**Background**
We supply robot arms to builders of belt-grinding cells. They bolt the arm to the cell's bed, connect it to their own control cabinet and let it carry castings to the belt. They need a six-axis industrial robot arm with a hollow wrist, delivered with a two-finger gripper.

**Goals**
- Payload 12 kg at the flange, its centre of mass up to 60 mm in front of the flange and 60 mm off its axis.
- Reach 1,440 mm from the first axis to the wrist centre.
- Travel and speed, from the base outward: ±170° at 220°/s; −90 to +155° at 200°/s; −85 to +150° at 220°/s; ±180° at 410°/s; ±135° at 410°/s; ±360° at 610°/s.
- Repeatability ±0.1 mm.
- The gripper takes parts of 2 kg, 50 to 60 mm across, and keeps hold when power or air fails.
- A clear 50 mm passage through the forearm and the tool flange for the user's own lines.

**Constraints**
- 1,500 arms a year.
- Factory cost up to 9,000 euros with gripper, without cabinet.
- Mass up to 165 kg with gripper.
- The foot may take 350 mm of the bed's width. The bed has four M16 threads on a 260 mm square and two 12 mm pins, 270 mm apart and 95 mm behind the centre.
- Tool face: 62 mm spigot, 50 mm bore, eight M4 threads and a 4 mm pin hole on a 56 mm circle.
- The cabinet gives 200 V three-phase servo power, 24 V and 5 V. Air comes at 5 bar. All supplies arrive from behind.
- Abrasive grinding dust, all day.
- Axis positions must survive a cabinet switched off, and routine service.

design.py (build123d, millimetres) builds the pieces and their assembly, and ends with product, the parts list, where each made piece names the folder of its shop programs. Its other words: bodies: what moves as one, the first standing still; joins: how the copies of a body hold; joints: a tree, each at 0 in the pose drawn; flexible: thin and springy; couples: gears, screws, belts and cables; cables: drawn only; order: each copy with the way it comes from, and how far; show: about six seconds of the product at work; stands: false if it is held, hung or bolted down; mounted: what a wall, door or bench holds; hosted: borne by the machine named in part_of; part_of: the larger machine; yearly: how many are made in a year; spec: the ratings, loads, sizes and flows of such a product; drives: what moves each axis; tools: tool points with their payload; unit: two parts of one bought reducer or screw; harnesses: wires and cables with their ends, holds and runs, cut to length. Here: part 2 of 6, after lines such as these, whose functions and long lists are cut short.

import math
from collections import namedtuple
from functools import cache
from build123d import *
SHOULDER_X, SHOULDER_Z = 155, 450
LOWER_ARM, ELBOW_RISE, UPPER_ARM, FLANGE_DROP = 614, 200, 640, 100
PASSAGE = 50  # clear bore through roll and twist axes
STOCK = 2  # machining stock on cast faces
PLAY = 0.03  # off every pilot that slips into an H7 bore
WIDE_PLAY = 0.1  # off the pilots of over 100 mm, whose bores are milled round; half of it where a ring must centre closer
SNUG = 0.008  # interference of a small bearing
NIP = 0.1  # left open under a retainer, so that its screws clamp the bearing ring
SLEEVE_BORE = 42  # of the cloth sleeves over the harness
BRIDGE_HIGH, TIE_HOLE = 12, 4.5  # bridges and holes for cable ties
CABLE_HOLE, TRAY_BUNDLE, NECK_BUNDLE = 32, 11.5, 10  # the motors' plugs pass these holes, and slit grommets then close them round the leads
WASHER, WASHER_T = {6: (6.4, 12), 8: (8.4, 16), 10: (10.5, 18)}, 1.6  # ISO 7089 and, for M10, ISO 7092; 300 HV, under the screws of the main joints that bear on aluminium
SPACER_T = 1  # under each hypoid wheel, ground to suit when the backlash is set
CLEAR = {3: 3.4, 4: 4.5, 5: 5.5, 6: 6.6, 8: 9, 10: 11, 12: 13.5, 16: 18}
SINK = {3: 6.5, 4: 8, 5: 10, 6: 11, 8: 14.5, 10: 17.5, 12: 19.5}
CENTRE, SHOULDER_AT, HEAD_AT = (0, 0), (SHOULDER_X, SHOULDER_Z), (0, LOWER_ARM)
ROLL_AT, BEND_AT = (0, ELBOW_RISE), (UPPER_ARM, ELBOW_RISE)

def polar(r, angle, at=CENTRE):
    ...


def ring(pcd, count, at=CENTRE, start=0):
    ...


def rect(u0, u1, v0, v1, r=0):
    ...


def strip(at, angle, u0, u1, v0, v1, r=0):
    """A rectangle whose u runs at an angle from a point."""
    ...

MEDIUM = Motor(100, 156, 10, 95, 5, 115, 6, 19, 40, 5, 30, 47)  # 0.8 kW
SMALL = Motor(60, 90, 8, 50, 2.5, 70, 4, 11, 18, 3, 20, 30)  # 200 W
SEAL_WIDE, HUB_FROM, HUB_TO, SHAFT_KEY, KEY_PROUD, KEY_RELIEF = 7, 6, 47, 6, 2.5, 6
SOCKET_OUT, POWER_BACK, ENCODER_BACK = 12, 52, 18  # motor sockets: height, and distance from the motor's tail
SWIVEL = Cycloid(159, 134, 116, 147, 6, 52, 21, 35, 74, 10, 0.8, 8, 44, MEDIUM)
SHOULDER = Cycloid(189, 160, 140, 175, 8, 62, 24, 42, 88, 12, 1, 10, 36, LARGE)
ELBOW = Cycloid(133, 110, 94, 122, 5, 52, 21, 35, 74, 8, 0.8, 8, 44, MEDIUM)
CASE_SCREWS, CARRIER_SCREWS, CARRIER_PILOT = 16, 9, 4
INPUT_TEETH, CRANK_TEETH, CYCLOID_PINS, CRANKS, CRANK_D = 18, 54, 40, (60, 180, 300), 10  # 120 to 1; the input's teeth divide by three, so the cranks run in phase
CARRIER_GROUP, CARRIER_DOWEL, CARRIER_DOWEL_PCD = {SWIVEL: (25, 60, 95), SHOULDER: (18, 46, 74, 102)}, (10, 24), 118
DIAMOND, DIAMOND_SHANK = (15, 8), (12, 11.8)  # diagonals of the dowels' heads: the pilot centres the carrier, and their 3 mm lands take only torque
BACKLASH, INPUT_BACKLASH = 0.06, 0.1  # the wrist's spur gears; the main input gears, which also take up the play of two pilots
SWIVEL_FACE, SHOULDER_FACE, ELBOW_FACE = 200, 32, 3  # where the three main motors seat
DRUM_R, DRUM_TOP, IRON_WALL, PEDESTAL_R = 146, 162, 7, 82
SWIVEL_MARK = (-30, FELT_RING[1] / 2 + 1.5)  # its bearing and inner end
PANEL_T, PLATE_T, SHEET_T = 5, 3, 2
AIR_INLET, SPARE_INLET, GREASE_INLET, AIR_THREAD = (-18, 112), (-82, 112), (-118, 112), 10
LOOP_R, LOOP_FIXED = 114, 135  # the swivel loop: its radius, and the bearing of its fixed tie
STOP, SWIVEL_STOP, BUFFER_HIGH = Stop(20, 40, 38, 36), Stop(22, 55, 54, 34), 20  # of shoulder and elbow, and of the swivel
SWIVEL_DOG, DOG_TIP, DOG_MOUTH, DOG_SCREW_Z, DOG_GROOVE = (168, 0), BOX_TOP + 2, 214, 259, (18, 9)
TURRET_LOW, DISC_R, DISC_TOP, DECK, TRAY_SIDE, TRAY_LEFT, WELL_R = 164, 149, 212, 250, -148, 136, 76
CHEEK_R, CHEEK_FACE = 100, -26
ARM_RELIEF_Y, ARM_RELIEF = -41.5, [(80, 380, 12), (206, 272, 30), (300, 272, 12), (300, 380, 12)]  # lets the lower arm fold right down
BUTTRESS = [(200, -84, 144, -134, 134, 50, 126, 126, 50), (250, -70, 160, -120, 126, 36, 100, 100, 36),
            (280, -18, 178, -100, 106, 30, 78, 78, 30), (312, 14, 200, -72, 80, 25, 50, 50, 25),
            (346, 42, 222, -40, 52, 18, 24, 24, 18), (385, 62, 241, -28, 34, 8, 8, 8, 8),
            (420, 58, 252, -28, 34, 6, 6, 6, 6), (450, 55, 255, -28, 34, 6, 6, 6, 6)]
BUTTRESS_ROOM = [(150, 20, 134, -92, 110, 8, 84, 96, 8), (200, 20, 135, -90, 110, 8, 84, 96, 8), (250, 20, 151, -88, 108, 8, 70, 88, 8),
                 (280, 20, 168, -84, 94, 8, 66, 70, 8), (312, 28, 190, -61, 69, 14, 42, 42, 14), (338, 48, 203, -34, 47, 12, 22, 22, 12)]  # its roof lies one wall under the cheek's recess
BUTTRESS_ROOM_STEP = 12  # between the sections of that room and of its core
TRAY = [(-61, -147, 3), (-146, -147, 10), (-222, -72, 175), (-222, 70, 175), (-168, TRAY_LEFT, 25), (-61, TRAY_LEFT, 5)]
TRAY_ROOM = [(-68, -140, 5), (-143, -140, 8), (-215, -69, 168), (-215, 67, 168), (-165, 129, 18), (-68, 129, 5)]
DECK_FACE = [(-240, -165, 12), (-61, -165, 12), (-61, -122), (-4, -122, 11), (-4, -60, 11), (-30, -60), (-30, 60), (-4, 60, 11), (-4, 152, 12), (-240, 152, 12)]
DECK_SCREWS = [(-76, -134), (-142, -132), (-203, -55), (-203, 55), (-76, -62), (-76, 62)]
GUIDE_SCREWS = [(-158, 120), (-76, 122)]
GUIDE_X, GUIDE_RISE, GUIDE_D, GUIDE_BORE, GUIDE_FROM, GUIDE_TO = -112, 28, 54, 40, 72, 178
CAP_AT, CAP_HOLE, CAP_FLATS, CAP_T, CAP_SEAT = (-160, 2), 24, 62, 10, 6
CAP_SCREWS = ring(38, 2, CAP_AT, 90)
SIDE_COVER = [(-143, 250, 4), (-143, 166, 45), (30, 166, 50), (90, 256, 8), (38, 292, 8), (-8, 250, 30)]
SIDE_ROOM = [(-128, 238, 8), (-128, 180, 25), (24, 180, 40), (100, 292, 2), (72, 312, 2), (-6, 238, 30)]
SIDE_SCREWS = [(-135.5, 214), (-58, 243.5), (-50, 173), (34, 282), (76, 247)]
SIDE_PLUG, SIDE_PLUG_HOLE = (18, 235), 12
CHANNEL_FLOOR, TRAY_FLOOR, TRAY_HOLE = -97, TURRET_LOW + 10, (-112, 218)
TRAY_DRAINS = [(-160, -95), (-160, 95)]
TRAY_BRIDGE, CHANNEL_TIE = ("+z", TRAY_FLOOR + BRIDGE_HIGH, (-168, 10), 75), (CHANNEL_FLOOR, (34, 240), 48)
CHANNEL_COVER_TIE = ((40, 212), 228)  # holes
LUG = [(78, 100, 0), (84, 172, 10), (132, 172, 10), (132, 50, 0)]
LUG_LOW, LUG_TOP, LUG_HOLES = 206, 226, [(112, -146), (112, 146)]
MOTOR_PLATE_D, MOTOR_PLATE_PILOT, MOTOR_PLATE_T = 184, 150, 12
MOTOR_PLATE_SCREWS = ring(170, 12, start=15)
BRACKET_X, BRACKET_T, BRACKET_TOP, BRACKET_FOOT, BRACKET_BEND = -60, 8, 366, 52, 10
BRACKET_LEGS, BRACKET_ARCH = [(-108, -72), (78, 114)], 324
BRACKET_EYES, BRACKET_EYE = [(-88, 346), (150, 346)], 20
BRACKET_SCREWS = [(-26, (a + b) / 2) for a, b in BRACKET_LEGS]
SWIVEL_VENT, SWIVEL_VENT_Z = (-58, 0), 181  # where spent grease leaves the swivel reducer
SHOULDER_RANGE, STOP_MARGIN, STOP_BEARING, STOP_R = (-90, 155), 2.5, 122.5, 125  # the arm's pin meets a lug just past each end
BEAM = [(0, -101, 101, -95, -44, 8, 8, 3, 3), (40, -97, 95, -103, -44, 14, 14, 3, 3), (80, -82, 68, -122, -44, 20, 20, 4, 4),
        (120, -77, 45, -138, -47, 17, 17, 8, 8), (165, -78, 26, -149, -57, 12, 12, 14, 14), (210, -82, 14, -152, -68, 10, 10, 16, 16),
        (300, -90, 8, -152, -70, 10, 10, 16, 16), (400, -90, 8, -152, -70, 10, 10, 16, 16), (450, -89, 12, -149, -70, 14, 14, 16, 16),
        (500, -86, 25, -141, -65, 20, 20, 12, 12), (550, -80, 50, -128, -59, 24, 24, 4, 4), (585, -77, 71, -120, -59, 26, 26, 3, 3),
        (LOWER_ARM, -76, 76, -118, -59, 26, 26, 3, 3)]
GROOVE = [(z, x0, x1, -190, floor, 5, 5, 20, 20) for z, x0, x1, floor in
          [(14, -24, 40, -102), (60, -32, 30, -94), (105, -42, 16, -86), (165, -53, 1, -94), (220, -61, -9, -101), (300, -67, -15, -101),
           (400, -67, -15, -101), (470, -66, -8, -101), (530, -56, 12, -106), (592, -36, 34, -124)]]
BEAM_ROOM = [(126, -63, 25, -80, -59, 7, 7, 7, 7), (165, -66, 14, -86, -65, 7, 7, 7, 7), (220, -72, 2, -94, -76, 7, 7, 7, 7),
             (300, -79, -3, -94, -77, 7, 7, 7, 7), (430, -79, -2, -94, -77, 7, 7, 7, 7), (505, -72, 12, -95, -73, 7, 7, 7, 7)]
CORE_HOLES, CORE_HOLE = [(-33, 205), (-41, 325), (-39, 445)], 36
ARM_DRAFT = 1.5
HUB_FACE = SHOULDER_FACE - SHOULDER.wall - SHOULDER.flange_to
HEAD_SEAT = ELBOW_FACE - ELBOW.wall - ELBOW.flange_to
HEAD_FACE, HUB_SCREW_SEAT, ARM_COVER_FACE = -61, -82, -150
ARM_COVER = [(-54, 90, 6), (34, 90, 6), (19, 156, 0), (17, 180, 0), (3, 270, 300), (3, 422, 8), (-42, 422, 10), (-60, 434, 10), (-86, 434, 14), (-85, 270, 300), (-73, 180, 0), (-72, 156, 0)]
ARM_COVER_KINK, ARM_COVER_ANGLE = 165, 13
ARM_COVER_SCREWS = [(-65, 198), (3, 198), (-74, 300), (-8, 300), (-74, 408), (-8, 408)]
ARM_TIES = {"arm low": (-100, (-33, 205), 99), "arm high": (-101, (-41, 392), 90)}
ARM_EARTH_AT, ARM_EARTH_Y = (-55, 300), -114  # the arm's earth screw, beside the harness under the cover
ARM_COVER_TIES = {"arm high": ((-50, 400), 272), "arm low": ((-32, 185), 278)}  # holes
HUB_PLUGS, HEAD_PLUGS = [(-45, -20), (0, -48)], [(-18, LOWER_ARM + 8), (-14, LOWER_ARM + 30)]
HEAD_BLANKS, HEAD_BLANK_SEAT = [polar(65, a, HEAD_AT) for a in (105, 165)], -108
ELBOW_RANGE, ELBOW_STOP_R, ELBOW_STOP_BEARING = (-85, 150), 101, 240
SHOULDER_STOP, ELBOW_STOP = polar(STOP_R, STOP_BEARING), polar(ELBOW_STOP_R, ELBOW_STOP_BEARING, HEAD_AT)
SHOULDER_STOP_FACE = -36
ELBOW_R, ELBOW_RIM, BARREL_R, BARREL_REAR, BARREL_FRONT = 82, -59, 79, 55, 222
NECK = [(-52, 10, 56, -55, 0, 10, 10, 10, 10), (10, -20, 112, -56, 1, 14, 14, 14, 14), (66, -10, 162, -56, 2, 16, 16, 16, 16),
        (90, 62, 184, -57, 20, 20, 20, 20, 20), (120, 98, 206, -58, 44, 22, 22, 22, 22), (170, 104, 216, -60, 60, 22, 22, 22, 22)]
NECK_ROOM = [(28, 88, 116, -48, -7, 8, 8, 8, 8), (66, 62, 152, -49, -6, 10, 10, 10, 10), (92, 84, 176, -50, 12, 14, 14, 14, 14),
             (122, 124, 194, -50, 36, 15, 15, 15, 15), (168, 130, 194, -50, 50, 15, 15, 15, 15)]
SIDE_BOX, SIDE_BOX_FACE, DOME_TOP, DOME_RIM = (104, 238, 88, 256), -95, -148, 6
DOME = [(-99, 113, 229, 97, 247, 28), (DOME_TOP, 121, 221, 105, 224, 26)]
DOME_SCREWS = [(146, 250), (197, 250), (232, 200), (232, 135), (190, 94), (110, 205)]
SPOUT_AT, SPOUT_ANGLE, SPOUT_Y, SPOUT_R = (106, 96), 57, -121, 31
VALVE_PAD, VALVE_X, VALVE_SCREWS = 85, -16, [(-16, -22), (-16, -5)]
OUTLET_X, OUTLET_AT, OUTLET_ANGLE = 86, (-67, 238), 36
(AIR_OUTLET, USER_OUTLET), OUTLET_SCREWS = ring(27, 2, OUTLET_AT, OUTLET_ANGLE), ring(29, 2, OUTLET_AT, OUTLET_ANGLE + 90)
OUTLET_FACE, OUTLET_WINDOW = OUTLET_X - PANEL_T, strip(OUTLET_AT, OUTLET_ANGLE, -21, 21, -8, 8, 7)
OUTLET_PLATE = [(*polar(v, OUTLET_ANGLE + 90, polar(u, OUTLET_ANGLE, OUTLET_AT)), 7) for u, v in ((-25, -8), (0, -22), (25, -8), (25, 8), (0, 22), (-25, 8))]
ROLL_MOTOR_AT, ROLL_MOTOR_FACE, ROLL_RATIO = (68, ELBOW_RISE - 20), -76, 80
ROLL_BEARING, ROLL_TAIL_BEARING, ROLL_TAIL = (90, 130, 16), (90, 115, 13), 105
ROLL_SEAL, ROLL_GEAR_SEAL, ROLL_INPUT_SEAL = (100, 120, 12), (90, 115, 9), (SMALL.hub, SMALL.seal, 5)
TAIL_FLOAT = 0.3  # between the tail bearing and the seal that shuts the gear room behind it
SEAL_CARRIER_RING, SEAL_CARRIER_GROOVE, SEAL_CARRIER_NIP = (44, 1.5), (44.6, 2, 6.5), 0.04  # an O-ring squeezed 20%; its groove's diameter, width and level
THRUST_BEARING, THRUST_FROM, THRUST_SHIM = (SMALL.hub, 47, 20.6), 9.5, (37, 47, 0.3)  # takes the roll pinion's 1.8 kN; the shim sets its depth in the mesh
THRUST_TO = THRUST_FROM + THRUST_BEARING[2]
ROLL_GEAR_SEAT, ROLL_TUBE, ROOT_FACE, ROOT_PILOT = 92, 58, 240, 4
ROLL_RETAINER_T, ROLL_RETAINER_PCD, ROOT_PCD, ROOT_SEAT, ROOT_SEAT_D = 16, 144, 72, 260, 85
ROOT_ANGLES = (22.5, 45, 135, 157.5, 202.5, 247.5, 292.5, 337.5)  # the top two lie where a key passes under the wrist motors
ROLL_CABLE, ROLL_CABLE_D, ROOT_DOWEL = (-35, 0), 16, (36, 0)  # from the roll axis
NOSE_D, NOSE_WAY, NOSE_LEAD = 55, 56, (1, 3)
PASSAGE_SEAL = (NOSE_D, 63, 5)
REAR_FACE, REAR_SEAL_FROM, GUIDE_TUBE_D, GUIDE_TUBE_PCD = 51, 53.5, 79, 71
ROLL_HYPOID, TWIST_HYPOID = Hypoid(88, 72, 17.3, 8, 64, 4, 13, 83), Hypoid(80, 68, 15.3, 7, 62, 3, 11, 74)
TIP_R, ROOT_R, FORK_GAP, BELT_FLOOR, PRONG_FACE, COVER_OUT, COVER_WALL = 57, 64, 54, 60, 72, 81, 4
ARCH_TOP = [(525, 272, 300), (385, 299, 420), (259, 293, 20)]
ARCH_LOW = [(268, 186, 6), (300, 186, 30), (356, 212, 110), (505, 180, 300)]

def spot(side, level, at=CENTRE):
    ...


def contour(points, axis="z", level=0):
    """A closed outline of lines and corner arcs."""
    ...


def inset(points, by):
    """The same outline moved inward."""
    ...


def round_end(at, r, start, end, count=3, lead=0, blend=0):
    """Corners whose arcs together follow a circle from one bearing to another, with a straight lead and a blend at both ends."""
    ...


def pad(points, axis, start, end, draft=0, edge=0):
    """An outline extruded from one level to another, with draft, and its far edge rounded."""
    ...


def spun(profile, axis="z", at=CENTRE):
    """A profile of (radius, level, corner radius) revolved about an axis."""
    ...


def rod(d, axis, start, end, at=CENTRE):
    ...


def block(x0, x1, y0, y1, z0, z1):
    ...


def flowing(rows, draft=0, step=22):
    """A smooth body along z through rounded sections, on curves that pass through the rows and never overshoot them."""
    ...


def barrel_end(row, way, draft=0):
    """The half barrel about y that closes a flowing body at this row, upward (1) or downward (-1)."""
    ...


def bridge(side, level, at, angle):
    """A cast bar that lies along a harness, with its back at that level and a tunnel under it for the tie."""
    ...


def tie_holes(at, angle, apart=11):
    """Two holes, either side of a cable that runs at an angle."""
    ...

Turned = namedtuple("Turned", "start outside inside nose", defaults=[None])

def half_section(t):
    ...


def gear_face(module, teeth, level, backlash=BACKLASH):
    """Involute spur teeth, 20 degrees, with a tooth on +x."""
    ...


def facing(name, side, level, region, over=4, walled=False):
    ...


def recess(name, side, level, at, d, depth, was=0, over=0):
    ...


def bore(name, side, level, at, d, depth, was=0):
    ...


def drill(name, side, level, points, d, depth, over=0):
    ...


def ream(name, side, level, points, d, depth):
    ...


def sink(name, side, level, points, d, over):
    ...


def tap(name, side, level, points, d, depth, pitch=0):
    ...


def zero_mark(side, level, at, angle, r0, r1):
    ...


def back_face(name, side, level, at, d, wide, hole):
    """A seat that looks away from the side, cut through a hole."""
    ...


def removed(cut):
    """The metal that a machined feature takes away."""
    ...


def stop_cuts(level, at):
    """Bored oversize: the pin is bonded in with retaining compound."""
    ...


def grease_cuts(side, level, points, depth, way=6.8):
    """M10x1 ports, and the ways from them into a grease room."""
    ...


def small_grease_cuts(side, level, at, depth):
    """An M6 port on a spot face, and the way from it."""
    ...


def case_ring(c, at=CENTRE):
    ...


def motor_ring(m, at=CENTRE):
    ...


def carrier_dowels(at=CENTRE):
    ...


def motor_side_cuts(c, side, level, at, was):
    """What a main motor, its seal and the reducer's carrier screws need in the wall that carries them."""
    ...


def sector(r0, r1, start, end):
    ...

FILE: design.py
def stop_lug(end, outline):
    """A lug whose outline is given along the stop pin's radius and back from the face that the buffer meets."""
    way = (1, -1)[end]
    angle = STOP_BEARING - SHOULDER_RANGE[end] + way * STOP_MARGIN
    return [(*polar(way * (STOP.buffer / 2 + back), angle + 90, polar(r, angle, SHOULDER_AT)), corner) for r, back, corner in outline]


REAR_LUG, FRONT_LUG = stop_lug(0, rect(98, 135, 0, 26, 3)), stop_lug(1, [(98, 0, 3), (136, 0, 3), (136, 24, 20), (110, 90, 3), (98, 90, 3)])


@cache
def turret_casting():
    low, carrier_face = TURRET_LOW - STOCK, SHOULDER_FACE - SHOULDER.wall
    with BuildPart() as part:
        add([flowing(BUTTRESS, step=16), barrel_end(BUTTRESS[-1], 1)])
        add(pad(ARM_RELIEF, "y", -130, ARM_RELIEF_Y, edge=8), mode=Mode.SUBTRACT)
        for end in (0, 1):  # the buffer's way to each lug
            add(pad(stop_lug(end, rect(90, 160, -70, 0)), "y", -60, SHOULDER_STOP_FACE + BUFFER_HIGH + 2).cut(rod(2 * CHEEK_R + 10, "y", -60, 0, SHOULDER_AT)), mode=Mode.SUBTRACT)
        add(pad(FRONT_LUG, "y", 10, -33, edge=2))
        add(spun([(0, low), (DISC_R, low), (DISC_R - 1, DISC_TOP, 12), (0, DISC_TOP)]))
        add(pad(TRAY, "z", DECK + STOCK, TURRET_LOW + 3, edge=2.5))
        add(pad(inset(SIDE_COVER, -0.5), "y", TRAY_SIDE - STOCK, CHANNEL_FLOOR + IRON_WALL))  # harness channel
        add(pad(inset(DECK_FACE, -1), "z", DECK + 1.8, DECK + 60), mode=Mode.SUBTRACT)
        add([pad([(x, way * y, r) for x, y, r in LUG], "z", LUG_LOW, LUG_TOP, edge=4) for way in (-1, 1)])  # fork-lift lugs
        dog, socket = SWIVEL_DOG[0], SWIVEL_STOP.boss / 2
        add(pad([(122, -40, 3), (dog + socket, 4 - socket, 20), (dog + socket, socket - 4, 20), (122, 40, 3)], "z", DOG_MOUTH, DOG_MOUTH + SWIVEL_STOP.sunk + 14, edge=2.5))  # socket of the swivel's stop pin
        add([pad(rect(BRACKET_X - 4, BRACKET_X + BRACKET_FOOT + 2, a - 3, b + 3, 6), "z", DECK - 24, DECK + 1.5) for a, b in BRACKET_LEGS])
        hub = rod(MOTOR_PLATE_D + 4, "z", 100, 186).fuse(rod(2 * (WELL_R + IRON_WALL), "z", 150, 400))
        socket_back = spun([(0, DOG_MOUTH), (socket - 6, DOG_MOUTH), (socket - 6, DOG_MOUTH + SWIVEL_STOP.sunk + 13, 10), (0, DOG_MOUTH + SWIVEL_STOP.sunk + 13)], "z", SWIVEL_DOG)
        add(flowing(BUTTRESS_ROOM, step=BUTTRESS_ROOM_STEP).cut(hub, socket_back, pad(inset(ARM_RELIEF, -IRON_WALL), "y", -130, ARM_RELIEF_Y + IRON_WALL, edge=12)), mode=Mode.SUBTRACT)
        add(pad(TRAY_ROOM, "z", DECK + 10, TRAY_FLOOR, edge=4).cut(hub), mode=Mode.SUBTRACT)
        add(pad(SIDE_ROOM, "y", TRAY_SIDE - 10, CHANNEL_FLOOR), mode=Mode.SUBTRACT)
        add(pad(sector(97, 133, 166, 246), "z", 150, 192), mode=Mode.SUBTRACT)  # the harness rises from the base here
        add(spun([(0, 150), (MOTOR_PLATE_PILOT / 2 - STOCK, 150), (MOTOR_PLATE_PILOT / 2 - STOCK, 180), (WELL_R + 1, 184), (WELL_R + 1, 345, 60), (40, 395), (0, 395)]), mode=Mode.SUBTRACT)  # motor well
        add(pad(REAR_LUG, "y", 10, -33, edge=2))
        add(rod(32, "y", 60, 110, (0, SWIVEL_FACE + MEDIUM.long - POWER_BACK)), mode=Mode.SUBTRACT)  # room for the swivel motor's plug
        add(spun([(0, 60), (20, 60), (20, carrier_face - STOCK), (SHOULDER.carrier / 2 - STOCK, carrier_face - STOCK), (SHOULDER.carrier / 2 - STOCK, carrier_face - CARRIER_PILOT - STOCK),
                  (SHOULDER.body / 2 - 1, carrier_face - CARRIER_PILOT - STOCK), (SHOULDER.body / 2, -60), (0, -60)], "y", SHOULDER_AT), mode=Mode.SUBTRACT)
        add([rod(19, "z", DECK - 18, DECK + 1.5, at) for at in DECK_SCREWS + GUIDE_SCREWS])
        add(rod(20, "z", DECK - 22, DECK - 2, BRACKET_SCREWS[0]))
        add([rod(12, "y", TRAY_SIDE - 1.5, TRAY_SIDE + 15, at) for at in SIDE_SCREWS[3:]])
        add(pad(rect(-LOOP_R - 7, -LOOP_R + 7, -12, 44, 3), "z", TURRET_LOW + 1, TURRET_LOW + 9))  # tongue to which the swivel loop is tied
        add(bridge(*TRAY_BRIDGE))
    return part.part


TURRET_CUTS = [
    facing("underside", "-z", TURRET_LOW, rect(-155, 155, -155, 155)),
    drill("stop pin", "-z", DOG_MOUTH, [SWIVEL_DOG], SWIVEL_STOP.pin + 0.5, SWIVEL_STOP.sunk),
    zero_mark("-z", TURRET_LOW, CENTRE, *SWIVEL_MARK, DISC_R + 2),
    bore("motor plate pilot", "-z", TURRET_LOW, CENTRE, MOTOR_PLATE_PILOT, 20, MOTOR_PLATE_PILOT - 6),
    tap("motor plate", "-z", TURRET_LOW, MOTOR_PLATE_SCREWS, 6, 15),
    drill("lug holes", "-z", LUG_LOW, LUG_HOLES, CLEAR[8], LUG_TOP - LUG_LOW + 0.5),
    drill("tray drains", "-z", TURRET_LOW, TRAY_DRAINS, CLEAR[6], TRAY_FLOOR - TURRET_LOW + 0.5),
    facing("deck", "+z", DECK, DECK_FACE, STOCK + 0.5, walled=True),
    tap("deck cover and guide", "+z", DECK, DECK_SCREWS + GUIDE_SCREWS, 5, 11),
    tap("shipping bracket", "+z", DECK, BRACKET_SCREWS, 10, 14.5),
    sink("way out for the two motors' cables", "+y", TRAY_LEFT - IRON_WALL - 1, [TRAY_HOLE], CABLE_HOLE, IRON_WALL + 1),
    recess("motor face", "+y", SHOULDER_FACE, SHOULDER_AT, 180, 0, 36, 14),
    *motor_side_cuts(SHOULDER, "+y", SHOULDER_FACE, SHOULDER_AT, 38),
    recess("cheek", "-y", CHEEK_FACE, SHOULDER_AT, 2 * CHEEK_R + 9, 0, SHOULDER.body - 4, 24),
    recess("room for the reducer", "-y", CHEEK_FACE, SHOULDER_AT, SHOULDER.body + 4, SHOULDER_FACE - SHOULDER.wall - CARRIER_PILOT - CHEEK_FACE, SHOULDER.carrier - 8),
    bore("carrier pilot", "-y", SHOULDER_FACE - SHOULDER.wall - CARRIER_PILOT, SHOULDER_AT, SHOULDER.carrier, CARRIER_PILOT, 38),
    ream("carrier dowels", "-y", SHOULDER_FACE - SHOULDER.wall, carrier_dowels(SHOULDER_AT), DIAMOND_SHANK[0], CARRIER_DOWEL[1] / 2),
    facing("side cover face", "-y", TRAY_SIDE, [(-165, 150, 12), (72, 150, 11), (72, 229), (112, 229, 11), (112, 310, 12), (-165, 310, 12)], 3, walled=True),
    tap("side cover", "-y", TRAY_SIDE, SIDE_SCREWS, 4, 7.5),
    drill("harness tie", "-y", CHANNEL_FLOOR, tie_holes(*CHANNEL_TIE[1:]), TIE_HOLE, 11),
    zero_mark("-y", CHEEK_FACE, SHOULDER_AT, 0, CHEEK_R - 10, CHEEK_R + 2)]
SHOULDER_VENT = grease_cuts("-x", SHOULDER_X - CHEEK_R, [(5, SHOULDER_Z)], 82, 9)  # grease from the arm's ports crosses the reducer and leaves here
DOG_SCREW = tap("stop pin's set screw", "+x", SWIVEL_DOG[0] + SWIVEL_STOP.boss / 2, [(0, DOG_SCREW_Z)], 8, 20)


def make_turret():
    with BuildPart() as part:
        add(turret_casting())
        for cut in [*TURRET_CUTS, *SHOULDER_VENT, DOG_SCREW]:
            add(removed(cut), mode=Mode.SUBTRACT)
    return part.part


STOP_PIN = Turned(-STOP.sunk, [(STOP.pin, BUFFER_HIGH)], [])
SWIVEL_STOP_PIN = Turned(DOG_TIP, [(SWIVEL_STOP.pin, DOG_MOUTH + SWIVEL_STOP.sunk)], [])


def make_stop_pin():  # tempered bar, left tough
    with BuildPart() as part:
        revolve(half_section(STOP_PIN), Axis.Z)
    return part.part


def make_swivel_stop_pin():  # a set screw in its groove holds it; it is renewed after a hard strike
    with BuildPart() as part:
        revolve(half_section(SWIVEL_STOP_PIN), Axis.Z)
        add(Pos(0, 0, DOG_SCREW_Z - DOG_GROOVE[1] / 2) * make_ring(DOG_GROOVE[0], SWIVEL_STOP.boss, DOG_GROOVE[1]), mode=Mode.SUBTRACT)
    return part.part


SWIVEL_MOTOR_PLATE = Turned(TURRET_LOW - MOTOR_PLATE_T, [(MOTOR_PLATE_D, TURRET_LOW), (MOTOR_PLATE_PILOT - WIDE_PLAY, TURRET_LOW + 12), (MOTOR_PLATE_PILOT - 4, SWIVEL_FACE)],
                            [(SWIVEL.carrier, SWIVEL_FACE - SWIVEL.wall), (40, SWIVEL_FACE - HUB_FROM - SEAL_WIDE - 1), (MEDIUM.seal, SWIVEL_FACE - HUB_FROM - 0.5), (MEDIUM.pilot, SWIVEL_FACE)])
SWIVEL_MOTOR_PLATE_CUTS = motor_side_cuts(SWIVEL, "+z", SWIVEL_FACE, CENTRE, 0)[2:] + [drill("turret screws", "+z", TURRET_LOW, MOTOR_PLATE_SCREWS, CLEAR[6], MOTOR_PLATE_T + 0.5)]
SWIVEL_MOTOR_PLATE_CUTS += grease_cuts("+z", SWIVEL_FACE, [SWIVEL_VENT], SWIVEL_FACE - SWIVEL_VENT_Z)
VENT_CUTS = grease_cuts("-x", 2 - MOTOR_PLATE_PILOT / 2, [(0, SWIVEL_VENT_Z)], 55)


def make_swivel_motor_plate():
    with BuildPart() as part:
        revolve(half_section(SWIVEL_MOTOR_PLATE), Axis.Z)
        for cut in SWIVEL_MOTOR_PLATE_CUTS + VENT_CUTS:
            add(removed(cut), mode=Mode.SUBTRACT)
    return part.part


def input_teeth(c):
    """Where an input gear's teeth begin and end, from the motor's face."""
    return c.wall + c.long, c.wall + c.long + c.face + 2


def input_blank(c):
    m, (start, end) = c.motor, input_teeth(c)
    return Turned(HUB_FROM, [(m.hub, HUB_TO), (c.module * (INPUT_TEETH - 2.5) - 0.2, start), (c.module * (INPUT_TEETH + 2), end)], [(m.shaft, m.shaft_long), (CLEAR[m.tip_screw], end)])


def key_relief(m):
    """Diameter of the groove into which the slotting tool runs out."""
    return m.shaft + 2 * KEY_PROUD + 1.5


def input_gear(c):
    """Keyed to the motor's shaft and drawn onto it by one long screw; the lip seal runs on its hub."""
    m, (start, end) = c.motor, input_teeth(c)
    with BuildPart() as part:
        revolve(half_section(input_blank(c)), Axis.Z)
        with BuildSketch(Plane.XY.offset(start)):
            Circle(m.hub)
            add(gear_face(c.module, INPUT_TEETH, 0, INPUT_BACKLASH), mode=Mode.SUBTRACT)
        extrude(amount=end - start, mode=Mode.SUBTRACT)
        add(block(0, m.shaft / 2 + KEY_PROUD + 0.3, -SHAFT_KEY / 2, SHAFT_KEY / 2, HUB_FROM, m.shaft_long - KEY_RELIEF), mode=Mode.SUBTRACT)  # DIN 6885 keyway
        add(rod(key_relief(m), "z", m.shaft_long - KEY_RELIEF, m.shaft_long), mode=Mode.SUBTRACT)
    return part.part


def make_input_gear():
    return input_gear(SWIVEL)


def make_shoulder_input_gear():
    return input_gear(SHOULDER)


def make_deck_cover():
    with BuildPart() as part:
        with BuildSketch():
            add(Face(contour(TRAY[::-1])))
            Circle(WELL_R + 1, mode=Mode.SUBTRACT)
            with Locations(*DECK_SCREWS, *GUIDE_SCREWS):
                Circle(CLEAR[5] / 2, mode=Mode.SUBTRACT)
            with Locations(CAP_AT):
                Circle(CAP_HOLE / 2, mode=Mode.SUBTRACT)
            with Locations(*CAP_SCREWS):
                Circle(CLEAR[4] / 2, mode=Mode.SUBTRACT)
        extrude(amount=SHEET_T)
    return part.part


DECK_CAP = [(*at, 4) for at in ring(CAP_FLATS / math.cos(math.pi / 8), 8, CAP_AT, 22.5)]
DECK_CAP_CUTS = [sink("screw heads", "+z", CAP_SEAT, CAP_SCREWS, SINK[5], CAP_T - CAP_SEAT), drill("screws", "+z", CAP_SEAT, CAP_SCREWS, CLEAR[4], CAP_SEAT + 0.5)]


def make_deck_cap():
    """Shuts the hole for a user's process cable."""
    with BuildPart() as part:
        extrude(Face(contour(DECK_CAP)), amount=CAP_T)
        for cut in DECK_CAP_CUTS:
            add(removed(cut), mode=Mode.SUBTRACT)
    return part.part


def make_channel_cover():
    with BuildPart() as part:
        with BuildSketch():
            add(Face(contour(SIDE_COVER)))
            with Locations(*SIDE_SCREWS):
                Circle(CLEAR[4] / 2, mode=Mode.SUBTRACT)
            with Locations(SIDE_PLUG):
                Circle(SIDE_PLUG_HOLE / 2, mode=Mode.SUBTRACT)
            with Locations(*tie_holes(*CHANNEL_COVER_TIE)):
                Circle(TIE_HOLE / 2, mode=Mode.SUBTRACT)
        extrude(amount=SHEET_T)
    return part.part


GUIDE_FOOT = 7


@cache
def cable_guide_casting():
    with BuildPart() as part:
        add(pad([(-166, -STOCK), (-68, -STOCK), (-68, GUIDE_FOOT + 1, 2), (-166, GUIDE_FOOT + 1, 2)], "y", 104, 136))
        add(pad([(GUIDE_X - 20, -STOCK), (GUIDE_X + 20, -STOCK), *round_end((GUIDE_X, GUIDE_RISE), GUIDE_D / 2, -15, 195)], "y", GUIDE_FROM, GUIDE_TO))
        add(rod(GUIDE_BORE, "y", GUIDE_FROM - 1, GUIDE_TO + 1, (GUIDE_X, GUIDE_RISE)), mode=Mode.SUBTRACT)
    return part.part


CABLE_GUIDE_CUTS = [facing("sole", "-z", 0, rect(-170, -64, 65, 185)), drill("screws", "-z", 0, GUIDE_SCREWS, CLEAR[5], GUIDE_FOOT + 2),
                    sink("screw seats", "+z", GUIDE_FOOT, GUIDE_SCREWS, SINK[5], 2)]


def make_cable_guide():
    """Leads a user's process cable over the turret."""
    with BuildPart() as part:
        add(cable_guide_casting())
        for cut in CABLE_GUIDE_CUTS:
            add(removed(cut), mode=Mode.SUBTRACT)
    return part.part


def bracket_outline(low):
    (a, b), (c, d) = BRACKET_LEGS
    return [(a, low), (b, low), (b, 285, 10), (b + 24, BRACKET_ARCH, 14), (c, BRACKET_ARCH, 10), (c, low), (d, low), (d, 284, 6), (162, 290, 10),
            (172, BRACKET_TOP, 8), (a, BRACKET_TOP, 10)]


def make_shipping_bracket():
    """Takes the slings. It comes off before the shoulder is run to its rear end, where it clears the arm by 2 mm."""
    x0, x1, top = BRACKET_X, BRACKET_X + BRACKET_FOOT, BRACKET_TOP + 1
    with BuildPart() as part:
        add(pad([(x0, top), (x0, DECK, BRACKET_BEND + BRACKET_T), (x1, DECK), (x1, DECK + BRACKET_T), (x0 + BRACKET_T, DECK + BRACKET_T, BRACKET_BEND), (x0 + BRACKET_T, top)], "y", -200, 200))
        add(pad(bracket_outline(DECK - 1), "x", x0 - 1, x1 + 1), mode=Mode.INTERSECT)
        add([rod(BRACKET_EYE, "x", x0 - 1, x1, at) for at in BRACKET_EYES], mode=Mode.SUBTRACT)
        add([rod(CLEAR[10], "z", DECK - 1, DECK + BRACKET_T + 1, at) for at in BRACKET_SCREWS], mode=Mode.SUBTRACT)
    return part.part


# ================================================================ lower arm
@cache
def lower_arm_casting():
    with BuildPart() as part:
        add([flowing(BEAM, ARM_DRAFT), barrel_end(BEAM[0], -1, ARM_DRAFT), barrel_end(BEAM[-1], 1, ARM_DRAFT)])
        add(flowing(GROOVE, step=30), mode=Mode.SUBTRACT)
        add(flowing(BEAM_ROOM, step=30), mode=Mode.SUBTRACT)
        add([rod(CORE_HOLE, "y", -84, -40, at) for at in CORE_HOLES], mode=Mode.SUBTRACT)
        add(pad(strip(ARM_EARTH_AT, 0, -16, 8, -8, 8, 7), "y", -98, ARM_EARTH_Y - STOCK, ARM_DRAFT))
        add(spun([(0, -88), (STOP.boss / 2, -88, 10), (STOP.boss / 2, SHOULDER_STOP_FACE + STOCK), (0, SHOULDER_STOP_FACE + STOCK)], "y", SHOULDER_STOP))
        add(rod(STOP.boss, "y", -75, HEAD_FACE + STOCK + 0.5, ELBOW_STOP))
        # grease rooms round the reducers' spur gears
        add(spun([(0, -30), (SHOULDER.body / 2 - STOCK, -30), (SHOULDER.body / 2 - STOCK - 1, -67), (68, -70), (66, -87, 6), (0, -87)], "y"), mode=Mode.SUBTRACT)
        add(spun([(0, -50), (ELBOW.od / 2 - 1, -50), (ELBOW.od / 2 - 2, HEAD_SEAT + STOCK), (ELBOW.body / 2 - STOCK, HEAD_SEAT + STOCK), (52, -110, 6), (0, -110)], "y", HEAD_AT), mode=Mode.SUBTRACT)
    return part.part

LOWER_ARM_CUTS = [
    recess("hub face", "+y", HUB_FACE, CENTRE, 206, 0, SHOULDER.body - 8, 3),
    bore("shoulder reducer pilot", "+y", HUB_FACE, CENTRE, SHOULDER.body, 21.5, SHOULDER.body - 8),
    recess("head face", "+y", HEAD_FACE, HEAD_AT, 220, 0, ELBOW.od - 6, 3),
    recess("elbow reducer seat", "+y", HEAD_FACE, HEAD_AT, ELBOW.od + 2, HEAD_FACE - HEAD_SEAT, ELBOW.body - 8),
    bore("elbow reducer pilot", "+y", HEAD_SEAT, HEAD_AT, ELBOW.body, 18.5, ELBOW.body - 8),
    recess("room for the crank gears", "+y", HEAD_SEAT - 18, HEAD_AT, ELBOW.body - 3, 9.5, ELBOW.body - 12),
    *stop_cuts(SHOULDER_STOP_FACE, SHOULDER_STOP),
    zero_mark("+y", HUB_FACE, CENTRE, 0, SHOULDER.od / 2 + 2, 103),
    zero_mark("+y", HEAD_FACE, HEAD_AT, 180, ELBOW.od / 2 + 4, 78),
    *stop_cuts(HEAD_FACE, ELBOW_STOP),
    tap("elbow reducer", "+y", HEAD_SEAT, case_ring(ELBOW, HEAD_AT), ELBOW.screw, 13),
    facing("cover face", "-y", ARM_COVER_FACE, rect(-100, 40, 150, 460)),
    sink("hub screw heads", "-y", HUB_SCREW_SEAT, case_ring(SHOULDER), WASHER[8][1] + 1, 48),
    drill("hub screws", "-y", HUB_SCREW_SEAT, case_ring(SHOULDER), CLEAR[8], HUB_FACE - HUB_SCREW_SEAT + 0.5),
    *(drill("harness tie", "-y", level, tie_holes(at, angle), TIE_HOLE, 10, 2) for level, at, angle in ARM_TIES.values()),
    sink("earth seat", "-y", ARM_EARTH_Y, [ARM_EARTH_AT], 20, 3),
    tap("earth screw", "-y", ARM_EARTH_Y, [ARM_EARTH_AT], 5, 10),
    sink("blanking screw seats", "-y", HEAD_BLANK_SEAT, HEAD_BLANKS, SINK[6], 10),
    tap("blanking screws", "-y", HEAD_BLANK_SEAT, HEAD_BLANKS, 5, 8),
    tap("cover", "-y", ARM_COVER_FACE, ARM_COVER_SCREWS, 4, 9.5)]
GREASE_PORTS = [tap("shoulder grease plugs", "-y", BEAM[0][3], HUB_PLUGS, 10, 10.5, 1), tap("elbow grease plugs", "-y", BEAM[-1][3], HEAD_PLUGS, 10, 10.5, 1)]


def make_lower_arm():
    with BuildPart() as part:
        add(lower_arm_casting())
        for cut in LOWER_ARM_CUTS + GREASE_PORTS:
            add(removed(cut), mode=Mode.SUBTRACT)
    return part.part


def make_lower_arm_cover():
    """Flat on the arm, with a tail bent in to follow it toward the hub."""
    inner, kink = ARM_COVER_FACE, (ARM_COVER_FACE, ARM_COVER_KINK)
    tail = polar(100, ARM_COVER_ANGLE - 90, kink)
    knee = (inner - SHEET_T, ARM_COVER_KINK - SHEET_T * math.tan(math.radians(ARM_COVER_ANGLE / 2)), 2 * SHEET_T)
    with BuildPart() as part:
        add(pad([(inner, 450), (*kink, SHEET_T), tail, polar(SHEET_T, ARM_COVER_ANGLE + 180, tail), knee, (inner - SHEET_T, 450)], "x", -100, 50))
        add(pad(ARM_COVER, "y", inner - 5, inner + 40), mode=Mode.INTERSECT)
        add([rod(CLEAR[4], "y", inner - 5, inner + 1, at) for at in ARM_COVER_SCREWS], mode=Mode.SUBTRACT)
        add([rod(TIE_HOLE, "y", inner - 5, inner + 1, at) for tie in ARM_COVER_TIES.values() for at in tie_holes(*tie)], mode=Mode.SUBTRACT)
    return part.part


# ================================================================ elbow housing
ELBOW_TIE = polar(48, SPOUT_ANGLE, SPOUT_AT)
TIE_POST_OFF, TIE_POST_HOLES, TIE_POST_WIDE, TIE_POST_HIGH = SLEEVE_BORE / 2 + 0.5, (15, 24), 12, 33
TIE_POST_SCREWS = [polar(TIE_POST_OFF + u, SPOUT_ANGLE - 90, ELBOW_TIE) for u in TIE_POST_HOLES]
TIE_POST_FLAG = (24, 14)  # long and high
CABLE_ROOM_R, ELBOW_CABLE_HOLE, NECK_GROMMET_X, TUBE_WALL = 72, (-14, 110), 88, BARREL_REAR + 7
BARREL_TIE, BARREL_TIE_X, BARREL_TIE_ANGLE = (-70, 196), 133, -65  # the wrist harness's fixed tie
SPOUT_TIE, SPOUT_TIE_Y = 12, -109  # the valve cable's tie, from the spout's mouth
SPOUT_TIE_HOLES = [Plane(spot("y", SPOUT_TIE_Y, polar(SPOUT_R, SPOUT_ANGLE + 90, at)), z_dir=spot("y", 0, polar(1, SPOUT_ANGLE + 90)))
                   for at in tie_holes(polar(SPOUT_TIE, SPOUT_ANGLE, SPOUT_AT), SPOUT_ANGLE + 90)]


def elbow_lug(end, outline):
    """A buttress that runs into the neck, given along the stop pin's radius and back from the face that the buffer meets"""
    way = (1, -1)[end]
    angle = ELBOW_STOP_BEARING - ELBOW_RANGE[end] + way * STOP_MARGIN
    return [(*polar(way * (STOP.buffer / 2 + back), angle + 90, polar(r, angle)), corner) for r, back, corner in outline]


@cache
def elbow_housing_casting():
    carrier_face, front = ELBOW_FACE - ELBOW.wall, BARREL_FRONT + STOCK
    with BuildPart() as part:
        add(spun([(0, ELBOW_RIM - STOCK), (ELBOW_R - 3, ELBOW_RIM - STOCK), (ELBOW_R + 1, ELBOW_FACE + STOCK, 8), (0, ELBOW_FACE + STOCK)], "y"))
        add(flowing(NECK, step=15))
        add(spun([(0, BARREL_REAR - STOCK), (52, BARREL_REAR - STOCK, 12), (BARREL_R, 80, 22), (BARREL_R, front), (0, front)], "x", ROLL_AT))
        add(spun([(0, REAR_FACE - STOCK), (GUIDE_TUBE_D / 2, REAR_FACE - STOCK), (GUIDE_TUBE_D / 2 + 4, BARREL_REAR), (0, BARREL_REAR)], "x", ROLL_AT))
        add(pad(rect(*SIDE_BOX, 36), "y", SIDE_BOX_FACE - STOCK, -82, edge=3))  # rim of the side box
        add(pad(rect(SIDE_BOX[0] + 1, BARREL_FRONT - 2, SIDE_BOX[2] + 1, SIDE_BOX[3] - 1, 35), "y", -88, -30))
        add(pad(strip(SPOUT_AT, SPOUT_ANGLE, 0, 40, -SPOUT_R, SPOUT_R, 4), "y", SIDE_BOX_FACE - 1.5, SIDE_BOX_FACE + 7))  # floor of the spout
        add(pad(rect(-91, -40, 217, 258, 10), "x", 135, OUTLET_X - STOCK))  # block of the user's outlets
        add(pad(strip(ROLL_MOTOR_AT, 0, -31, 40, -31, 31, 6), "y", ROLL_MOTOR_FACE - STOCK, -40, edge=4))
        add(pad(rect(92, 160, -32, 32, 6), "z", 260, 281, 3, 2))  # pad for the user's equipment
        add(pad(rect(VALVE_X - 14, VALVE_X + 14, -31, 2, 4), "z", 66, VALVE_PAD + STOCK))
        add(pad(elbow_lug(1, [(66, -8, 0), (77, -8, 0), (79, 0, 4), (110, 0, 3), (110, 16, 12), (90, 64, 0), (66, 44, 0)]), "y", -55, -36))
        add(pad(elbow_lug(0, [(66, -8, 0), (77, -8, 0), (80, 0, 4), (110, 0, 3), (110, 16, 12), (86, 76, 0), (66, 76, 0)]), "y", -55, -30))
        add(spun([(0, 40), (NOSE_WAY / 2 - STOCK, 40), (NOSE_WAY / 2 - STOCK, TUBE_WALL + STOCK), (48, TUBE_WALL + STOCK, 5), (52, ROLL_TAIL + STOCK), (55.5, ROLL_TAIL + STOCK), (55.5, 119), (CABLE_ROOM_R, 119, 5), (CABLE_ROOM_R, 199, 5),
                  (61, 199), (61, 240), (0, 240)], "x", ROLL_AT), mode=Mode.SUBTRACT)  # gear room and cable room
        add(flowing(NECK_ROOM, step=15), mode=Mode.SUBTRACT)
        add(pad(inset(rect(*SIDE_BOX, 36), 12), "y", SIDE_BOX_FACE - 10, -89), mode=Mode.SUBTRACT)
        add(pad(rect(121, 197, 101, 243, 14), "y", SIDE_BOX_FACE - 10, -40), mode=Mode.SUBTRACT)
        add(rod(CABLE_HOLE + 18, "x", NECK_GROMMET_X - STOCK, NECK_GROMMET_X + 22, ELBOW_CABLE_HOLE))
        add(rod(CABLE_HOLE + 6, "x", NECK_GROMMET_X + IRON_WALL, 132, ELBOW_CABLE_HOLE), mode=Mode.SUBTRACT)
        add(pad(rect(-28, 1, 116, 135, 3), "x", 118.5, 134), mode=Mode.SUBTRACT)  # opens the grommet's pocket to the cable room
        add(pad(OUTLET_WINDOW, "x", 60, 131), mode=Mode.SUBTRACT)
        add(spun([(0, 20), (19, 20), (19, carrier_face - STOCK), (ELBOW.carrier / 2 - STOCK, carrier_face - STOCK), (ELBOW.carrier / 2 - STOCK, carrier_face - CARRIER_PILOT - STOCK),
                  (ELBOW.od / 2 - 1, carrier_face - CARRIER_PILOT - STOCK), (ELBOW.od / 2, -70), (0, -70)], "y"), mode=Mode.SUBTRACT)
        add(pad(strip(ELBOW_TIE, SPOUT_ANGLE - 90, TIE_POST_OFF + 3, 66, -7, 7, 3), "y", SIDE_BOX_FACE - 1, SIDE_BOX_FACE + 13))  # seat of the tie post
        add(bridge("+x", BARREL_TIE_X, BARREL_TIE, BARREL_TIE_ANGLE))
    return part.part


ROLL_GREASE = grease_cuts("+y", BARREL_R - 7, ring(44, 2, (90, ELBOW_RISE), 90), 30)
ROLL_BEARING_GREASE = small_grease_cuts("+y", BARREL_R - 1, (BARREL_FRONT - 2 - ROLL_BEARING[2] / 2, ELBOW_RISE), 14)  # into the outer ring's groove
ELBOW_VENT = grease_cuts("-x", 2 - ELBOW_R, [(-26, 0)], 63)  # grease from the arm's ports crosses the reducer and leaves here
ELBOW_HOUSING_CUTS = [
    facing("side box face", "-y", SIDE_BOX_FACE, rect(70, 245, 70, 262)),
    tap("side cover and tie post", "-y", SIDE_BOX_FACE, DOME_SCREWS + TIE_POST_SCREWS, 4, 9.2),
    recess("hub rim", "-y", ELBOW_RIM, CENTRE, 2 * ELBOW_R, 0, ELBOW.od - 4, 3),
    zero_mark("-y", ELBOW_RIM, CENTRE, 180, ELBOW.od / 2 + 4, ELBOW_R),
    recess("room for the reducer", "-y", ELBOW_RIM, CENTRE, ELBOW.od + 4, ELBOW_FACE - ELBOW.wall - CARRIER_PILOT - ELBOW_RIM, ELBOW.carrier - 8),
    bore("carrier pilot", "-y", ELBOW_FACE - ELBOW.wall - CARRIER_PILOT, CENTRE, ELBOW.carrier, CARRIER_PILOT, 36),
    facing("roll motor face", "-y", ROLL_MOTOR_FACE, strip(ROLL_MOTOR_AT, 0, -42, 33, -35, 35, 11), 14, walled=True),
    recess("pinion way", "-y", ROLL_MOTOR_FACE, ROLL_MOTOR_AT, 30, THRUST_TO + 2),
    sink("pinion room", "-y", -24, [ROLL_MOTOR_AT], 16, 20),
    bore("roll motor pilot", "-y", ROLL_MOTOR_FACE, ROLL_MOTOR_AT, SMALL.pilot, 3),
    bore("pinion bearing seat", "-y", ROLL_MOTOR_FACE + 3, ROLL_MOTOR_AT, THRUST_BEARING[1], THRUST_TO + THRUST_SHIM[2] - 3),
    tap("roll motor", "-y", ROLL_MOTOR_FACE, motor_ring(SMALL, ROLL_MOTOR_AT), 4, 9.2),
    recess("motor face", "+y", ELBOW_FACE, CENTRE, 140, 0, 36, 4),
    *motor_side_cuts(ELBOW, "+y", ELBOW_FACE, CENTRE, 36),
    sink("grease port seats", "+y", ROLL_GREASE[0].level, ROLL_GREASE[0].at, SINK[8], 8),
    *ROLL_GREASE,
    *ROLL_BEARING_GREASE,
    recess("barrel face", "+x", BARREL_FRONT, ROLL_AT, 2 * BARREL_R + 3, 0, 118, 3),
    bore("roll bearing seat", "+x", BARREL_FRONT, ROLL_AT, ROLL_BEARING[1] + WIDE_PLAY / 2, ROLL_BEARING[2] + 2, 118),
    tap("retainer", "+x", BARREL_FRONT, ring(ROLL_RETAINER_PCD, 8, ROLL_AT, 22.5), 5, 11.5),
    bore("tail bearing seat", "+x", ROLL_TAIL + 14, ROLL_AT, ROLL_TAIL_BEARING[1] + WIDE_PLAY / 2, 14 + TAIL_FLOAT, 100),  # the outer ring floats
    back_face("gear seal seat", "+x", ROLL_TAIL - TAIL_FLOAT, ROLL_AT, *ROLL_GEAR_SEAL[1:], 83),
    recess("rear face", "-x", REAR_FACE, ROLL_AT, GUIDE_TUBE_D + 5, 0, 48, 15),
    recess("way for the shaft's nose", "-x", REAR_FACE, ROLL_AT, NOSE_WAY, TUBE_WALL + STOCK + 0.5 - REAR_FACE, 48),
    bore("passage seal seat", "-x", REAR_FACE, ROLL_AT, PASSAGE_SEAL[1], REAR_SEAL_FROM + PASSAGE_SEAL[2] - REAR_FACE, 48),
    tap("guide tube", "-x", REAR_FACE, ring(GUIDE_TUBE_PCD, 4, ROLL_AT, 45), 3, 6),
    facing("outlet plate's seat", "-x", OUTLET_X, inset(OUTLET_PLATE, -1.5), 30, walled=True),
    tap("outlet plate", "-x", OUTLET_X, OUTLET_SCREWS, 4, 8.5),
    sink("grommet seat", "-x", NECK_GROMMET_X, [ELBOW_CABLE_HOLE], CABLE_HOLE + 8, 34),
    sink("grommet hole", "-x", NECK_GROMMET_X + IRON_WALL + 2, [ELBOW_CABLE_HOLE], CABLE_HOLE, IRON_WALL + 2),
    sink("vent seat", "-x", ELBOW_VENT[0].level, ELBOW_VENT[0].at, SINK[8], 2),
    facing("valve pad", "+z", VALVE_PAD, rect(VALVE_X - 24, VALVE_X + 24, -36, 12, 11), 3, walled=True),
    tap("valve", "+z", VALVE_PAD, VALVE_SCREWS, 4, 8.5)]


def make_elbow_housing():
    with BuildPart() as part:
        add(elbow_housing_casting())
        for cut in ELBOW_HOUSING_CUTS + ELBOW_VENT:
            add(removed(cut), mode=Mode.SUBTRACT)
    return part.part


OUTLET_PLATE_CUTS = [tap("outlets", "+z", PANEL_T, [AIR_OUTLET, USER_OUTLET], AIR_THREAD, PANEL_T + 3, 1)]


def make_outlet_plate():
    with BuildPart() as part:
        with BuildSketch():
            add(Face(contour(OUTLET_PLATE)))
            with Locations(*OUTLET_SCREWS):
                Circle(CLEAR[4] / 2, mode=Mode.SUBTRACT)
        extrude(amount=PANEL_T)
        for cut in OUTLET_PLATE_CUTS:
            add(removed(cut), mode=Mode.SUBTRACT)
    return part.part


def dome(wall, start):
    rows = [(start, *DOME[0][1:]), (DOME_TOP + wall, *DOME[-1][1:])]
    with BuildPart() as part:
        loft([Face(contour(inset(rect(*row[1:]), wall), "y", row[0])) for row in rows])
        fillet(part.faces().sort_by(Axis.Y)[0].edges(), 18 - wall)
    return part.part


def spout(wall, start, past):
    """The hood under which the harness leaves the elbow cover."""
    r = SPOUT_R - wall
    arch = [(start, -r), (start, r), (SPOUT_Y - r + 4.5, r, r - 1), (SPOUT_Y - r + 4.5, -r, r - 1)]
    return Pos(SPOUT_AT[0], 0, SPOUT_AT[1]) * Rot(0, -SPOUT_ANGLE, 0) * pad(arch, "x", -past, 62 - wall)


@cache
def elbow_cover_casting():
    face = SIDE_BOX_FACE + STOCK
    with BuildPart() as part:
        add(pad(rect(*SIDE_BOX, 36), "y", face, SIDE_BOX_FACE - DOME_RIM, 2, 2))
        add([dome(0, DOME[0][0]), spout(0, face, 0)])
        add(dome(COVER_WALL, face + 1), mode=Mode.SUBTRACT)
        add(spout(COVER_WALL, face + 2, 5), mode=Mode.SUBTRACT)
    return part.part


ELBOW_COVER_CUTS = [facing("joint face", "+y", SIDE_BOX_FACE, rect(70, 245, 70, 262)), drill("screws", "+y", SIDE_BOX_FACE, DOME_SCREWS, CLEAR[4], DOME_RIM),
                    sink("screw seats", "-y", SIDE_BOX_FACE - 4, DOME_SCREWS, SINK[4], 20)]


def make_elbow_cover():
    with BuildPart() as part:
        add(elbow_cover_casting())
        for cut in ELBOW_COVER_CUTS:
            add(removed(cut), mode=Mode.SUBTRACT)
        with Locations(*SPOUT_TIE_HOLES):
            Hole(TIE_HOLE / 2, 2 * COVER_WALL)
    return part.part


TIE_POST_FOOT = TIE_POST_HOLES[1] + 6


def make_tie_post():
    with BuildPart() as part:
        add(pad([(0, TIE_POST_HIGH), (0, 0, 2 * PLATE_T), (TIE_POST_FOOT, 0), (TIE_POST_FOOT, PLATE_T), (PLATE_T, PLATE_T, PLATE_T), (PLATE_T, TIE_POST_HIGH)], "y", -TIE_POST_WIDE / 2, TIE_POST_WIDE / 2))
        add(block(0, PLATE_T, 0, TIE_POST_FLAG[0], TIE_POST_HIGH - TIE_POST_FLAG[1], TIE_POST_HIGH))
        with Locations(*[(u, 0, SHEET_T) for u in TIE_POST_HOLES]):
            Hole(CLEAR[4] / 2)
    return part.part


# ================================================================ roll axis (pieces along z, at their distance from the elbow axis)
ROLL_BEARING_FRONT = BARREL_FRONT - 2
ROLL_BEARING_REAR = ROLL_BEARING_FRONT - ROLL_BEARING[2]
ROLL_NOSE = ROOT_FACE + ROOT_PILOT - NIP
SHAFT_TIE, SHAFT_TIE_ANGLE, SHAFT_TIE_GROOVE = 174, 135, (PASSAGE + 4, 18)  # the wrist harness's moving tie; the groove's diameter and width keep its strap out of the passage
ROLL_SHAFT = Turned(REAR_FACE - 1, [(NOSE_D - PLAY, ROLL_GEAR_SEAT + SPACER_T), (ROLL_GEAR_SEAL[0] - WIDE_PLAY, ROLL_TAIL - 1), (ROLL_TAIL_BEARING[0] + SNUG, ROLL_TAIL + ROLL_TAIL_BEARING[2]),
                                    (96, ROLL_TAIL + 16), (ROLL_TUBE, ROLL_BEARING_REAR - 5), (99, ROLL_BEARING_REAR), (ROLL_BEARING[0], ROLL_NOSE)], [(PASSAGE, SHAFT_TIE - SHAFT_TIE_GROOVE[1] / 2), (SHAFT_TIE_GROOVE[0], SHAFT_TIE + SHAFT_TIE_GROOVE[1] / 2), (PASSAGE, ROLL_NOSE)], REAR_FACE - 1)
ROLL_SHAFT_CUTS = [tap("upper arm", "+z", ROLL_NOSE, [polar(ROOT_PCD / 2, a) for a in ROOT_ANGLES], 6, 14), ream("dowel", "+z", ROLL_NOSE, [ROOT_DOWEL], 6, 8),
                   drill("wrist harness", "+z", ROLL_NOSE, [ROLL_CABLE], ROLL_CABLE_D, 46), tap("ring gear", "-z", ROLL_GEAR_SEAT + SPACER_T, ring(ROLL_HYPOID.pcd, 8), 4, 9.5)]
SHAFT_TIE_HOLES = [Plane((*polar(ROLL_TUBE / 2, SHAFT_TIE_ANGLE), z), z_dir=(*polar(1, SHAFT_TIE_ANGLE), 0)) for _, z in tie_holes((0, SHAFT_TIE), 0)]
ROLL_COLLAR = Turned(ROLL_BEARING_FRONT, [(ROLL_SEAL[0], ROOT_FACE)], [(ROLL_BEARING[0] + PLAY, ROOT_FACE)])
ROLL_RETAINER_OUT = BARREL_FRONT + ROLL_RETAINER_T
ROLL_RETAINER = Turned(ROLL_BEARING_FRONT, [(ROLL_BEARING[1] - WIDE_PLAY, BARREL_FRONT + NIP), (2 * BARREL_R, ROLL_RETAINER_OUT)], [(116, ROLL_RETAINER_OUT - ROLL_SEAL[2] - 0.5), (ROLL_SEAL[1], ROLL_RETAINER_OUT)])
ROLL_RETAINER_CUTS = [sink("screw heads", "+z", ROLL_RETAINER_OUT - 6, ring(ROLL_RETAINER_PCD, 8, start=22.5), SINK[5], 6),
                      drill("screws", "+z", ROLL_RETAINER_OUT - 6, ring(ROLL_RETAINER_PCD, 8, start=22.5), CLEAR[5], 10.5), zero_mark("+z", ROLL_RETAINER_OUT, CENTRE, 90, ROOT_R, BARREL_R + 1)]
GUIDE_TUBE_END = REAR_SEAL_FROM - 0.2
GUIDE_TUBE = Turned(REAR_FACE - 5, [(GUIDE_TUBE_D, REAR_FACE), (PASSAGE_SEAL[1] - 2 * WIDE_PLAY, GUIDE_TUBE_END)], [(PASSAGE, ROLL_SHAFT.start - 0.5), (NOSE_WAY, GUIDE_TUBE_END)])
GUIDE_TUBE_CUTS = [drill("screws", "-z", GUIDE_TUBE.start, ring(GUIDE_TUBE_PCD, 4, start=45), CLEAR[3], 6)]


def make_roll_shaft():
    with BuildPart() as part:
        revolve(half_section(ROLL_SHAFT), Axis.Z)
        for cut in ROLL_SHAFT_CUTS:
            add(removed(cut), mode=Mode.SUBTRACT)
        with Locations(*SHAFT_TIE_HOLES):
            Hole(TIE_HOLE / 2, ROLL_TUBE - PASSAGE)
    return part.part


def make_roll_collar():  # clamps the roll bearing's inner ring and carries the seal's lip
    with BuildPart() as part:
        revolve(half_section(ROLL_COLLAR), Axis.Z)
    return part.part


def make_roll_retainer():
    with BuildPart() as part:
        revolve(half_section(ROLL_RETAINER), Axis.Z)
        for cut in ROLL_RETAINER_CUTS:
            add(removed(cut), mode=Mode.SUBTRACT)
    return part.part


SEAL_CARRIER = Turned(SMALL.pilot_high - SEAL_CARRIER_NIP, [(THRUST_BEARING[1] - WIDE_PLAY / 2, THRUST_FROM)], [(SMALL.seal, THRUST_FROM - 1.5), (SMALL.seal - 2, THRUST_FROM - 0.5), (40, THRUST_FROM)])


def make_seal_carrier():  # the roll motor's pilot clamps it against the bearing's outer ring; faced to length to suit the shim
    d, wide, level = SEAL_CARRIER_GROOVE
    with BuildPart() as part:
        revolve(half_section(SEAL_CARRIER), Axis.Z)
        add(Pos(0, 0, level - wide / 2) * make_ring(d, SMALL.pilot, wide), mode=Mode.SUBTRACT)
    return part.part


def gear_spacer(h):
    with BuildPart() as part:
        with BuildSketch():
            Circle(h.spacer / 2)
            Circle(NOSE_D / 2 + 0.15, mode=Mode.SUBTRACT)
            with Locations(*ring(h.pcd, 8)):
                Circle(CLEAR[h.screw] / 2, mode=Mode.SUBTRACT)
        extrude(amount=SPACER_T)
    return part.part


def make_roll_gear_spacer():
    return gear_spacer(ROLL_HYPOID)


def make_twist_gear_spacer():
    return gear_spacer(TWIST_HYPOID)


def make_guide_tube():  # leads tool lines into the roll shaft and covers its rear seal
    with BuildPart() as part:
        revolve(half_section(GUIDE_TUBE), Axis.Z)
        for cut in GUIDE_TUBE_CUTS:
            add(removed(cut), mode=Mode.SUBTRACT)
    return part.part


# ================================================================ upper arm
ARCH = ARCH_LOW + round_end(BEND_AT, TIP_R, -116, 96, 3, 24, 50) + ARCH_TOP
